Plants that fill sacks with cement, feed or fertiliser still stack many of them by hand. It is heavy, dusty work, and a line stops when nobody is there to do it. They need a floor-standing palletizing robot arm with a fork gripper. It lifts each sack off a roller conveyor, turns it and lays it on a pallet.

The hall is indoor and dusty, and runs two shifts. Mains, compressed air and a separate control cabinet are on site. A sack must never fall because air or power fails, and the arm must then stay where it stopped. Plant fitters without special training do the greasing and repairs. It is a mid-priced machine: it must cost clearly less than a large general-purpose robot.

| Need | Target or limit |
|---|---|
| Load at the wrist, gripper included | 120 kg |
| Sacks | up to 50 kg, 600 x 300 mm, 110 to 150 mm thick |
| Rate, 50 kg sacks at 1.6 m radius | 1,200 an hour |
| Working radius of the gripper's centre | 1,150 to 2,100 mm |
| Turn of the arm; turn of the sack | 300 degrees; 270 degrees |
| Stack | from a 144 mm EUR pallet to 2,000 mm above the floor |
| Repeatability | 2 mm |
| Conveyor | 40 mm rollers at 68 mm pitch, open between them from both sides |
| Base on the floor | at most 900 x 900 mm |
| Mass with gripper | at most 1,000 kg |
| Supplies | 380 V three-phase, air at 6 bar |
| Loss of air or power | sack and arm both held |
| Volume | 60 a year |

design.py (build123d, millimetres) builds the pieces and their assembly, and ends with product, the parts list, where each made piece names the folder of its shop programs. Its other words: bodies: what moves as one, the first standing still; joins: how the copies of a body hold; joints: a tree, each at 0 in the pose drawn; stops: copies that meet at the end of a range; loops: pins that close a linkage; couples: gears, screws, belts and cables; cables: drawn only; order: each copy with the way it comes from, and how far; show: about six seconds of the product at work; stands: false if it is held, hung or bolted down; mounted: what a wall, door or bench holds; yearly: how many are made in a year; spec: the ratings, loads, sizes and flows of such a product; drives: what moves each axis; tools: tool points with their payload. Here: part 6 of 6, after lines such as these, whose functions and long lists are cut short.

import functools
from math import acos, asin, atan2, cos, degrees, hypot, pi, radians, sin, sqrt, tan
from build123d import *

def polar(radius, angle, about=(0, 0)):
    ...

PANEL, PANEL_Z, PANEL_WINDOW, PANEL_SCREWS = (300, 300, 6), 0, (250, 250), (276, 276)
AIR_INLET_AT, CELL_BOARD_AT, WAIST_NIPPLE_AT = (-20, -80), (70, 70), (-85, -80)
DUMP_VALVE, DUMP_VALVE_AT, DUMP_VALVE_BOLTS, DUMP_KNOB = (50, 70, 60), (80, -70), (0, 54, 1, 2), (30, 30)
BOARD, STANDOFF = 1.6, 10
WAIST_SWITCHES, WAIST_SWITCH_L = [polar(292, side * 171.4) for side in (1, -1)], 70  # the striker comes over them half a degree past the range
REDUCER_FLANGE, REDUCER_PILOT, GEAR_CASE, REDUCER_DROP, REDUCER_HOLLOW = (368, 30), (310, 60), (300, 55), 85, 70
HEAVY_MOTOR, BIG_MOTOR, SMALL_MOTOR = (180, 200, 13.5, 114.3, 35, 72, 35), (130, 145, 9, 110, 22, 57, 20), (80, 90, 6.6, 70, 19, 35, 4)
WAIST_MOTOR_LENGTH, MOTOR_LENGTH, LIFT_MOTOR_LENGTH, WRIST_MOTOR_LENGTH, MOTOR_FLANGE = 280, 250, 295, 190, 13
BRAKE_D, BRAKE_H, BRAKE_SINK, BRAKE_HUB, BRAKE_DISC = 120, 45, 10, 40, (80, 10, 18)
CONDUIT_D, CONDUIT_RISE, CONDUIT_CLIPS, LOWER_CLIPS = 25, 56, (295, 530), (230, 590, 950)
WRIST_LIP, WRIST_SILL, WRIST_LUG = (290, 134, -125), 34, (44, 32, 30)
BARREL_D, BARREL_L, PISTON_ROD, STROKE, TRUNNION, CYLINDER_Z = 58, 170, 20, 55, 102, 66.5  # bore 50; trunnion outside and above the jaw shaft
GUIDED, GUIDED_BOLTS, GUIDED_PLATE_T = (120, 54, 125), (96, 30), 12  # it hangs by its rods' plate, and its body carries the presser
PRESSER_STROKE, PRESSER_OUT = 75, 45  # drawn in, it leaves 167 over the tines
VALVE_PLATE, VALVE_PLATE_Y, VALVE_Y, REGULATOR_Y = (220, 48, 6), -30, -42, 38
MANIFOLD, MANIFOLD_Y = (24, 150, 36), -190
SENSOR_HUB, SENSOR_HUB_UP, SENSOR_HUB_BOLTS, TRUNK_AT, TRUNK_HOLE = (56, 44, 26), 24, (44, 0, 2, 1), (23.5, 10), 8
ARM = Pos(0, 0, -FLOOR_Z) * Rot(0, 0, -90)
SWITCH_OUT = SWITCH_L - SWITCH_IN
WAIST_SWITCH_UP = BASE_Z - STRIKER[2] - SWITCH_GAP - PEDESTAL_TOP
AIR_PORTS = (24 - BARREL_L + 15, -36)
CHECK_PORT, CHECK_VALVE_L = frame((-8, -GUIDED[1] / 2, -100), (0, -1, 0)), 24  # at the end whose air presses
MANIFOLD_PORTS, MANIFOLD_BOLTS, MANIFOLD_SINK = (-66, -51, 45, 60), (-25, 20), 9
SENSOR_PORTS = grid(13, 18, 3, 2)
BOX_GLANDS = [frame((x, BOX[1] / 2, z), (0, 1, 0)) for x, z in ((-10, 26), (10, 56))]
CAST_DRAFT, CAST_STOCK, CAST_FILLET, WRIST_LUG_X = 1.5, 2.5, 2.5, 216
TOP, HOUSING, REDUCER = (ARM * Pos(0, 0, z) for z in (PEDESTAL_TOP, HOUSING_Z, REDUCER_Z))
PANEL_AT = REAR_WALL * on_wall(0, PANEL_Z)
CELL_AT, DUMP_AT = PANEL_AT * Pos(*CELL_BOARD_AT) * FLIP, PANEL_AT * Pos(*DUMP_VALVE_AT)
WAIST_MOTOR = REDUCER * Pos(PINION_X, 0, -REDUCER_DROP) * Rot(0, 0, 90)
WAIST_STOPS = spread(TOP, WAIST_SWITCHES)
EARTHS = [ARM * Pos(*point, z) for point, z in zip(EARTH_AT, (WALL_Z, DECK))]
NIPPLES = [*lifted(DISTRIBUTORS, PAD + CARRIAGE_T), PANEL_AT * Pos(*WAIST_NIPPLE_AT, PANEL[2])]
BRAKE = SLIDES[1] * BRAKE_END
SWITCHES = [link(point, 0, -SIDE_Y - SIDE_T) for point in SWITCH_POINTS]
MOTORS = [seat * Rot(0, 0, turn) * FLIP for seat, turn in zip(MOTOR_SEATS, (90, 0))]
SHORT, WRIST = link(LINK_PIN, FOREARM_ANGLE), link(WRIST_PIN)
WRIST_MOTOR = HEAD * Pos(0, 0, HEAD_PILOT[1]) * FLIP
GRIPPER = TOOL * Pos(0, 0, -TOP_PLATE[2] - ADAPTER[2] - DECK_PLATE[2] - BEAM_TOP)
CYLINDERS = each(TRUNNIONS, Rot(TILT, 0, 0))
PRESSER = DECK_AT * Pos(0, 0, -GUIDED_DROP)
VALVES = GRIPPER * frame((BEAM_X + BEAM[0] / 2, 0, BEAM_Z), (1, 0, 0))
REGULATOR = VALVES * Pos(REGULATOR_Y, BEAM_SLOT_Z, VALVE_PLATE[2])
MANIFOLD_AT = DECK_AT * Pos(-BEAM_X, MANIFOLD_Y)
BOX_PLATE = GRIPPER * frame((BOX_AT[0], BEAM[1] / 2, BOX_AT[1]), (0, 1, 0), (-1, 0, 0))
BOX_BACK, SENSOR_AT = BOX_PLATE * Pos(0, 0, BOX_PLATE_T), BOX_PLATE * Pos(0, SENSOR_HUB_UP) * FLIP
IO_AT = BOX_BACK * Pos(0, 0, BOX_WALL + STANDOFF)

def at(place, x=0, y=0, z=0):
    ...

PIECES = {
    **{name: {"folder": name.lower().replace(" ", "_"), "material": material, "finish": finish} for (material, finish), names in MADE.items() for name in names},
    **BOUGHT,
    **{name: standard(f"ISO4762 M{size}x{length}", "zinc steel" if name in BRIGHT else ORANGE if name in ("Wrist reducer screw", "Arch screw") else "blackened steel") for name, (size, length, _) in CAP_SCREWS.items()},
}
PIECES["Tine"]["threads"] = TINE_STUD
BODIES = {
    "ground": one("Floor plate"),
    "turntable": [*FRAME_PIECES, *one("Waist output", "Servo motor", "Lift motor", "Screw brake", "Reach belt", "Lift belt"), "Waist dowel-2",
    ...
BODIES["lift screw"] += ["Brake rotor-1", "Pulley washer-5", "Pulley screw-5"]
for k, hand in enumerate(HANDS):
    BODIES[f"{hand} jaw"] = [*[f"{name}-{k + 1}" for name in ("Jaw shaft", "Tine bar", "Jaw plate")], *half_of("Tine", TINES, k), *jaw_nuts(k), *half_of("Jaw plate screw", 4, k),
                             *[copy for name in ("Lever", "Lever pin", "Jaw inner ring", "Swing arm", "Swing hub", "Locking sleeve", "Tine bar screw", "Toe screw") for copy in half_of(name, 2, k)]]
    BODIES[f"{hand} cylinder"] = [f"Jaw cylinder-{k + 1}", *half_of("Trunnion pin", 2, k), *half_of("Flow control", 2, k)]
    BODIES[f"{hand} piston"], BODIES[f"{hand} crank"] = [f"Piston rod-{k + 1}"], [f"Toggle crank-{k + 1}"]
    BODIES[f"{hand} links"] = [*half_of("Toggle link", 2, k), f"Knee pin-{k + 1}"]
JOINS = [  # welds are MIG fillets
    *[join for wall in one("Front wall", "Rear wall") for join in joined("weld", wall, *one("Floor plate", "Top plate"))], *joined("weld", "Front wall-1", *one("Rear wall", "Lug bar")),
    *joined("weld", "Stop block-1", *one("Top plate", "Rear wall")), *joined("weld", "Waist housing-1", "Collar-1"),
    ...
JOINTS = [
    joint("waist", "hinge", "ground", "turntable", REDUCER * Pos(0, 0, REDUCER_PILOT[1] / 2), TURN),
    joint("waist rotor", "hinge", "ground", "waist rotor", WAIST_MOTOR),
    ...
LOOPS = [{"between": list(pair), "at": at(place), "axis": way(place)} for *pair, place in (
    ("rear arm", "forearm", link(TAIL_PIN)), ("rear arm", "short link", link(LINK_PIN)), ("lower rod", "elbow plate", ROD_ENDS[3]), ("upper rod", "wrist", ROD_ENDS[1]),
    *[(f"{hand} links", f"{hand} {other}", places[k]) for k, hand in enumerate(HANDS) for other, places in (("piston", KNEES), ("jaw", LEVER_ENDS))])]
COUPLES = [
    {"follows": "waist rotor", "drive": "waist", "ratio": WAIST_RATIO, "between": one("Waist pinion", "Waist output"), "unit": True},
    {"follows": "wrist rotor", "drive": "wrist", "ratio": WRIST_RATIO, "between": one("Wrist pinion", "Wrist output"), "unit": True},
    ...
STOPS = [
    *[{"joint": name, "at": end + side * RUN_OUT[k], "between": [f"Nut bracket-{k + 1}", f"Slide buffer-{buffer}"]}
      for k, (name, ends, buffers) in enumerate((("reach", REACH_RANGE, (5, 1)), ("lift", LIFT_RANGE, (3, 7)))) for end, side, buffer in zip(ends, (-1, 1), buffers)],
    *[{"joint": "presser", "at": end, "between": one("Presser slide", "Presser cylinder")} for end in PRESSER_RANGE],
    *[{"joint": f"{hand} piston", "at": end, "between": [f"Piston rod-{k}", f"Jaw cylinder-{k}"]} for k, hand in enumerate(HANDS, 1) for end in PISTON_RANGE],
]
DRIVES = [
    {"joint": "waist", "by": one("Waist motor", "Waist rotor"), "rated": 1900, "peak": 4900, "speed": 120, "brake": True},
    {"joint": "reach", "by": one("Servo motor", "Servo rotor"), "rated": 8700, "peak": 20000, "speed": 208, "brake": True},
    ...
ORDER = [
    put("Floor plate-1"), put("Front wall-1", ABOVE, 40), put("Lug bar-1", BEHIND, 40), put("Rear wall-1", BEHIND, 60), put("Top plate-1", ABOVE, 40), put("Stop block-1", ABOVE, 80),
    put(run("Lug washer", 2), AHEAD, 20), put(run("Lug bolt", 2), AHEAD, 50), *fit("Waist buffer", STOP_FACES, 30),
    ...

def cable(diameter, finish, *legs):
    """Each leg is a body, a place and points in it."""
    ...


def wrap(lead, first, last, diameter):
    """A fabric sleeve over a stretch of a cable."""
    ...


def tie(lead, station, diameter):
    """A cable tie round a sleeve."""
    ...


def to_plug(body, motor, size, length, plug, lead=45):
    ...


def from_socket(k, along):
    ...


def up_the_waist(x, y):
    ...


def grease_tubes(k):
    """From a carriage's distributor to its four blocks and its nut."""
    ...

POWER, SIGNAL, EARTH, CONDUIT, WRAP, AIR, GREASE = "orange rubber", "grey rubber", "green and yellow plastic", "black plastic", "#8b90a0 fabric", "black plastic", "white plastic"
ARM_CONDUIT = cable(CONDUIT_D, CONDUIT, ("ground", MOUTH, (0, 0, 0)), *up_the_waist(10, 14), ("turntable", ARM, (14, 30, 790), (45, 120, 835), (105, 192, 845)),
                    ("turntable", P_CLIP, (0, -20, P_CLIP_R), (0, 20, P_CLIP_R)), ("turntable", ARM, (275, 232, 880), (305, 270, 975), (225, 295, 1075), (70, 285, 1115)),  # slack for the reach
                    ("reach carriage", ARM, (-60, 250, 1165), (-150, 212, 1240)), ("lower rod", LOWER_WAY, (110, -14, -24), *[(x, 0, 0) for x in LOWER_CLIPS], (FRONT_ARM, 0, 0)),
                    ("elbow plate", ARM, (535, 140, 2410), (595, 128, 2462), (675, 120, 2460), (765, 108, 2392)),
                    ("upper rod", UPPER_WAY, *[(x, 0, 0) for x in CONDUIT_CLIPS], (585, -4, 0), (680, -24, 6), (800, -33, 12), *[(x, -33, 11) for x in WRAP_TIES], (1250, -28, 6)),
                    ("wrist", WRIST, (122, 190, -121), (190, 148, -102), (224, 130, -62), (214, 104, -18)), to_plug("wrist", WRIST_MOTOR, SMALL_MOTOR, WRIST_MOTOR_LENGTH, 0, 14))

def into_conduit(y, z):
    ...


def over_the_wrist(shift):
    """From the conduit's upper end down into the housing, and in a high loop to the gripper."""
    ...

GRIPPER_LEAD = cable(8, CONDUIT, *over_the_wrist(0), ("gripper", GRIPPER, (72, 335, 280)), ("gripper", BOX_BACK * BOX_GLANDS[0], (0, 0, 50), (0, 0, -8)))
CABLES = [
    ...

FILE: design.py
    cable(5, EARTH, from_socket(0, -14), *up_the_waist(-10, 24), ("turntable", ARM, (-30, 0, 765), (-85, -85, 745)), ("turntable", EARTHS[1], (50, 0, 6), (21, 0, 3))),
    cable(14, POWER, from_socket(0, -28), ("ground", ARM, (-190, 200, 160), (-140, 235, 310)), to_plug("ground", WAIST_MOTOR, HEAVY_MOTOR, WAIST_MOTOR_LENGTH, 0, 55)),
    cable(7, SIGNAL, from_socket(1, -28), ("ground", ARM, (-190, 130, 130)), to_plug("ground", WAIST_MOTOR, HEAVY_MOTOR, WAIST_MOTOR_LENGTH, 1)),
    cable(4, SIGNAL, from_socket(1, -14), ("ground", CELL_AT, (-22, -30, 55), (-22, -20, STANDOFF + BOARD))),
    cable(5, SIGNAL, from_socket(1, -20), ("ground", DUMP_AT, (-20, 50, -90), (0, 15, -80))),
    *[cable(4, CONDUIT, from_socket(1, 32 + 4 * k), ("ground", ARM, (-262, y, 200)), ("ground", switch, (0, 0, -80), (0, 0, WAIST_SWITCH_UP - WAIST_SWITCH_L)))
      for k, (switch, (_, y)) in enumerate(zip(WAIST_STOPS, WAIST_SWITCHES))],
    cable(6, GREASE, ("ground", NIPPLES[2], (0, 0, -PANEL[2]), (0, 0, -50)), ("ground", ARM, (-120, 160, 60), (20, 130, 380)), ("ground", REDUCER, (40, 110, -110), (40, 110, -GEAR_CASE[1]))),
    *grease_tubes(0), *grease_tubes(1),
    cable(12, POWER, from_socket(0, 0), *up_the_waist(12, -19), ("turntable", ARM, (30, 10, 775), (85, 35, 803)), to_plug("turntable", MOTORS[0], BIG_MOTOR, MOTOR_LENGTH, 0, 25)),
    cable(7, SIGNAL, from_socket(1, 0), *up_the_waist(-4, -24), ("turntable", ARM, (0, -8, 770)), to_plug("turntable", MOTORS[0], BIG_MOTOR, MOTOR_LENGTH, 1, 22)),
    cable(14, POWER, from_socket(0, 14), *up_the_waist(-20, 10), ("turntable", ARM, (-50, 50, 790), (-170, 130, 830), (-250, 186, 850), (-285, 255, 915)),
          to_plug("turntable", MOTORS[1], BIG_MOTOR, LIFT_MOTOR_LENGTH, 0)),
    cable(7, SIGNAL, from_socket(1, 14), *up_the_waist(-24, -4), ("turntable", ARM, (-55, 25, 775), (-160, 120, 805), (-215, 186, 830), (-255, 255, 960)),
          to_plug("turntable", MOTORS[1], BIG_MOTOR, LIFT_MOTOR_LENGTH, 1)),
    cable(6, POWER, from_socket(0, 22), *up_the_waist(2, -8), ("turntable", ARM, (-45, -36, 775), (-150, -130, 800), (-230, -186, 815), (-330, -222, 870), (-520, -218, 940), (-572, -186, 952), (-600, -110, 965),
                                                               (-605, -58, 1050), (-605, -58, 1310), (-612, -70, 1400)), ("turntable", BRAKE, (-95, -42, 22), (*polar(BRAKE_D / 2, 200), 24))),
    *[cable(4, CONDUIT, from_socket(1, 16 + 4 * k), *up_the_waist(*bore), ("turntable", ARM, (-45, -30, 765), (-150, -130, 815 + 5 * k), (-200, -186, 835 + 5 * k), *course),
            ("turntable", SWITCHES[k], (*side, SWITCH_OUT + 20), (0, 0, SWITCH_OUT + 8), (0, 0, SWITCH_OUT))) for k, (bore, course, side) in enumerate((
        ((26, -6), [(-195, -232, 890)], (0, -25)),
        ((-15, -17), [(-180, -230, 880), (-60, -238, 950)], (-25, -5)),
        ((-10, -10), [(-260, -228, 845)], (25, 5)),
        ((-24, -15), [(-260, -228, 890), (-420, -232, 1050)], (0, -25))))],
    cable(8, POWER, from_socket(0, 30), into_conduit(4, 4)), cable(6, SIGNAL, from_socket(1, -38), into_conduit(-4, 4)), cable(8, CONDUIT, from_socket(1, 38), into_conduit(4, -4)),
    cable(8, AIR, ("ground", PANEL_AT * Pos(*AIR_INLET_AT, PANEL[2]), (0, 0, -16), (4, 0, -40)), ("ground", DUMP_AT, (-60, -8, -46), (-DUMP_VALVE[0] / 2, -8, -40))),
    cable(8, AIR, ("ground", DUMP_AT, (DUMP_VALVE[0] / 2, -8, -40), (58, -8, -70), (20, -12, -135)), ("ground", ARM, (-215, 90, -88)), into_conduit(-4, -4)),
    ARM_CONDUIT, wrap(ARM_CONDUIT, -14, -1, CONDUIT_D + 5), *[tie(ARM_CONDUIT, station, CONDUIT_D + 7) for station in (-14, -11, -10, -9, -8)],
    cable(6, SIGNAL, ("wrist", WRIST, (214, 104, -18), (205, 135, -10)), to_plug("wrist", WRIST_MOTOR, SMALL_MOTOR, WRIST_MOTOR_LENGTH, 1, 20)),
    GRIPPER_LEAD, wrap(GRIPPER_LEAD, 0, 11, 27), *[tie(GRIPPER_LEAD, station, 29) for station in (9, 10)],
    *[cable(4, SIGNAL, ("gripper", BOX_BACK * BOX_GLANDS[gland], (0, 0, -8)), ("gripper", IO_AT, *course, (*plug, BOARD + 7)))
      for gland, course, plug in ((0, [(-10, 33, 18)], (-10, 27)), (1, [(4, 10, 42), (-10, -24, 28)], (-10, -27)))],
    cable(4, SIGNAL, ("gripper", BOX_PLATE, (*TRUNK_AT, 0), (*TRUNK_AT, 26)), ("gripper", IO_AT, (20, 0, 26), (14, -11, 22), (14, -15, BOARD + 7))),
    *[cable(3, CONDUIT, ("gripper", SENSOR_AT, *[(*SENSOR_PORTS[2 * port + k], SENSOR_HUB[2] + z) for z in (6, 16)]), ("gripper", GRIPPER, *[(x, y, z + 4 * k) for x, y, z in course]), end)
      for k in (0, 1) for port, (course, end) in enumerate((  # reed switches
          (((110, 200, 116), (126, 125, 132), (120, -110, 136), (95, -185, 128), (60, -235, 120)), ("left cylinder", CYLINDERS[0], (-32, 32, -40 - STROKE * k), (-20, 20, -55 - STROKE * k))),
          (((76, 200, 116), (72, 135, 92), (62, 95, 50)), ("presser", PRESSER, (44, 52, -22 - PRESSER_STROKE * k), (42, GUIDED[1] / 2, -24 - PRESSER_STROKE * k))),
          (((42, 255, 124),), ("right cylinder", CYLINDERS[1], (32, 32, -40 - STROKE * k), (20, 20, -55 - STROKE * k)))))],
    # A sleeved spring whip stands in the wrist's lug and keeps lead and hose up
    cable(16, CONDUIT, ("wrist", WRIST, (WRIST_LUG_X, WRIST_LUG[2] / 2 + 20, 0), (209, 140, 13), (204, 260, 22), (206, 335, 8), (210, 370, -50), (208, 348, -135)),
          ("gripper", GRIPPER, (76, 222, 525), (80, 282, 395), (84, 308, 270), (78, 300, 185)), ("gripper", SENSOR_AT, (-8, -SENSOR_HUB[1] / 2, SENSOR_HUB[2] / 2))),
    cable(8, AIR, *over_the_wrist(4), ("gripper", GRIPPER, (74, 314, 270), (66, 296, 195), (72, 250, 160), (92, 165, 140), (122, 108, 136)), ("gripper", REGULATOR, (62, 8, 16), (54, -28, 20), (32, -34, 20))),
    cable(6, CONDUIT, ("gripper", BOX_BACK * BOX_GLANDS[1], (0, 0, -8), (0, 0, 30)), ("gripper", GRIPPER, (66, 345, 240), (66, 338, 320), (66, 305, 385), (64, 278, 432), (64, 256, 400), (64, 275, 358), (70, 292, 300),
                                                                                    (82, 272, 180), (110, 160, 140), (140, 40, 150)), ("gripper", VALVES, (VALVE_Y + 30, 76, 30), (VALVE_Y + 19, 56.5, 32))),
    cable(8, AIR, ("gripper", REGULATOR, (-32, -34, 20), (-44, -30, 20)), ("gripper", VALVES, (VALVE_Y + 25, -4, 10))),
    *[cable(8, AIR, ("gripper", VALVES, (VALVE_Y - 42, 8 + 12 * k, 10)), ("gripper", GRIPPER, (135, -125, 120), (110, -140 + 8 * k, 165), (90, -185, 178 - 10 * k), (70, -225, 160), (45, -240, 132)),
            ("left cylinder", CYLINDERS[0], *[(22, 48, AIR_PORTS[1] + 10)][k:], (6, 48, AIR_PORTS[k] + 52), (0, BARREL_D / 2 + 24, AIR_PORTS[k] + 24))) for k in (0, 1)],
    *[cable(8, AIR, ("gripper", VALVES, (VALVE_Y + 42, 8 + 12 * k, 10)), ("gripper", GRIPPER, (138, 50, 125 + 10 * k), (120, 125, 140), (60, 165, 135)),
            ("right cylinder", CYLINDERS[1], *[(-22, 48, AIR_PORTS[1] + 10)][k:], (-6, 48, AIR_PORTS[k] + 52), (0, BARREL_D / 2 + 24, AIR_PORTS[k] + 24))) for k in (0, 1)],

    *[cable(8, AIR, ("gripper", VALVES, (VALVE_Y - 42, 28, 10 + 8 * k)), ("gripper", GRIPPER * Pos(0, -9 * k), (125, -120, 135), (90, -200, 135), (60, -180, 180), (40, -130, 165), (-40, -135, 150)),
            ("gripper", MANIFOLD_AT, (15, MANIFOLD_PORTS[3 - k], 75), (0, MANIFOLD_PORTS[3 - k], MANIFOLD[2] + 18))) for k in (0, 1)],
    *[cable(8, AIR, ("gripper", MANIFOLD_AT, (MANIFOLD[0] / 2, y, 18), (42, y + 4, 5)), ("gripper", GRIPPER, (x - 36, -112, 50)), ("presser", PRESSER, (x - 6, -64 - out, z + 4), (x, -GUIDED[1] / 2 - out, z)))
      for y, x, z, out in ((40, -30, -20, 0), (55, -8, -100, CHECK_VALVE_L))],
    cable(4, AIR, ("presser", PRESSER, (-23, -GUIDED[1] / 2, -20), (-20, -46, -28), (-10, -48, -60), (-8, -43, -86))),  # the check valve's pilot, off the raising port
]
product = {
    "name": "Four-axis palletizing robot with fork gripper",
    "yearly": 60,
    "pieces": PIECES, "bodies": BODIES, "joins": JOINS, "joints": JOINTS, "loops": LOOPS, "couples": COUPLES, "stops": STOPS, "drives": DRIVES,
    "tools": [{"on": "Deck plate-1", "at": at(GRIPPER, z=-130), "payload_kg": 82}],  # 120 kg at the flange, less the gripper
    "cables": CABLES,
    "order": ORDER,
    "show": [
        {"move": {"lift": 95, "reach": 20, "presser": -PRESSER_OUT}, "seconds": 1},
        {"move": {"left piston": -STROKE, "right piston": -STROKE}, "seconds": 0.5},
        {"move": {"presser": -10}, "seconds": 0.3},
        {"move": {"lift": -150, "reach": -20}, "seconds": 1.2},
        {"move": {"waist": 90, "wrist": -85, "reach": 80}, "seconds": 1.5},
        {"move": {"lift": -40}, "seconds": 0.7},
        {"move": {"left piston": 0, "right piston": 0, "presser": 0}, "seconds": 0.5},
        {"move": {"waist": 0, "wrist": 0, "reach": 0, "lift": 0}, "seconds": 1.4},
    ],
    "stands": False, "mounted": ["Floor plate-1"],
    "spec": {"grams": 800000, "volts": 380},
}
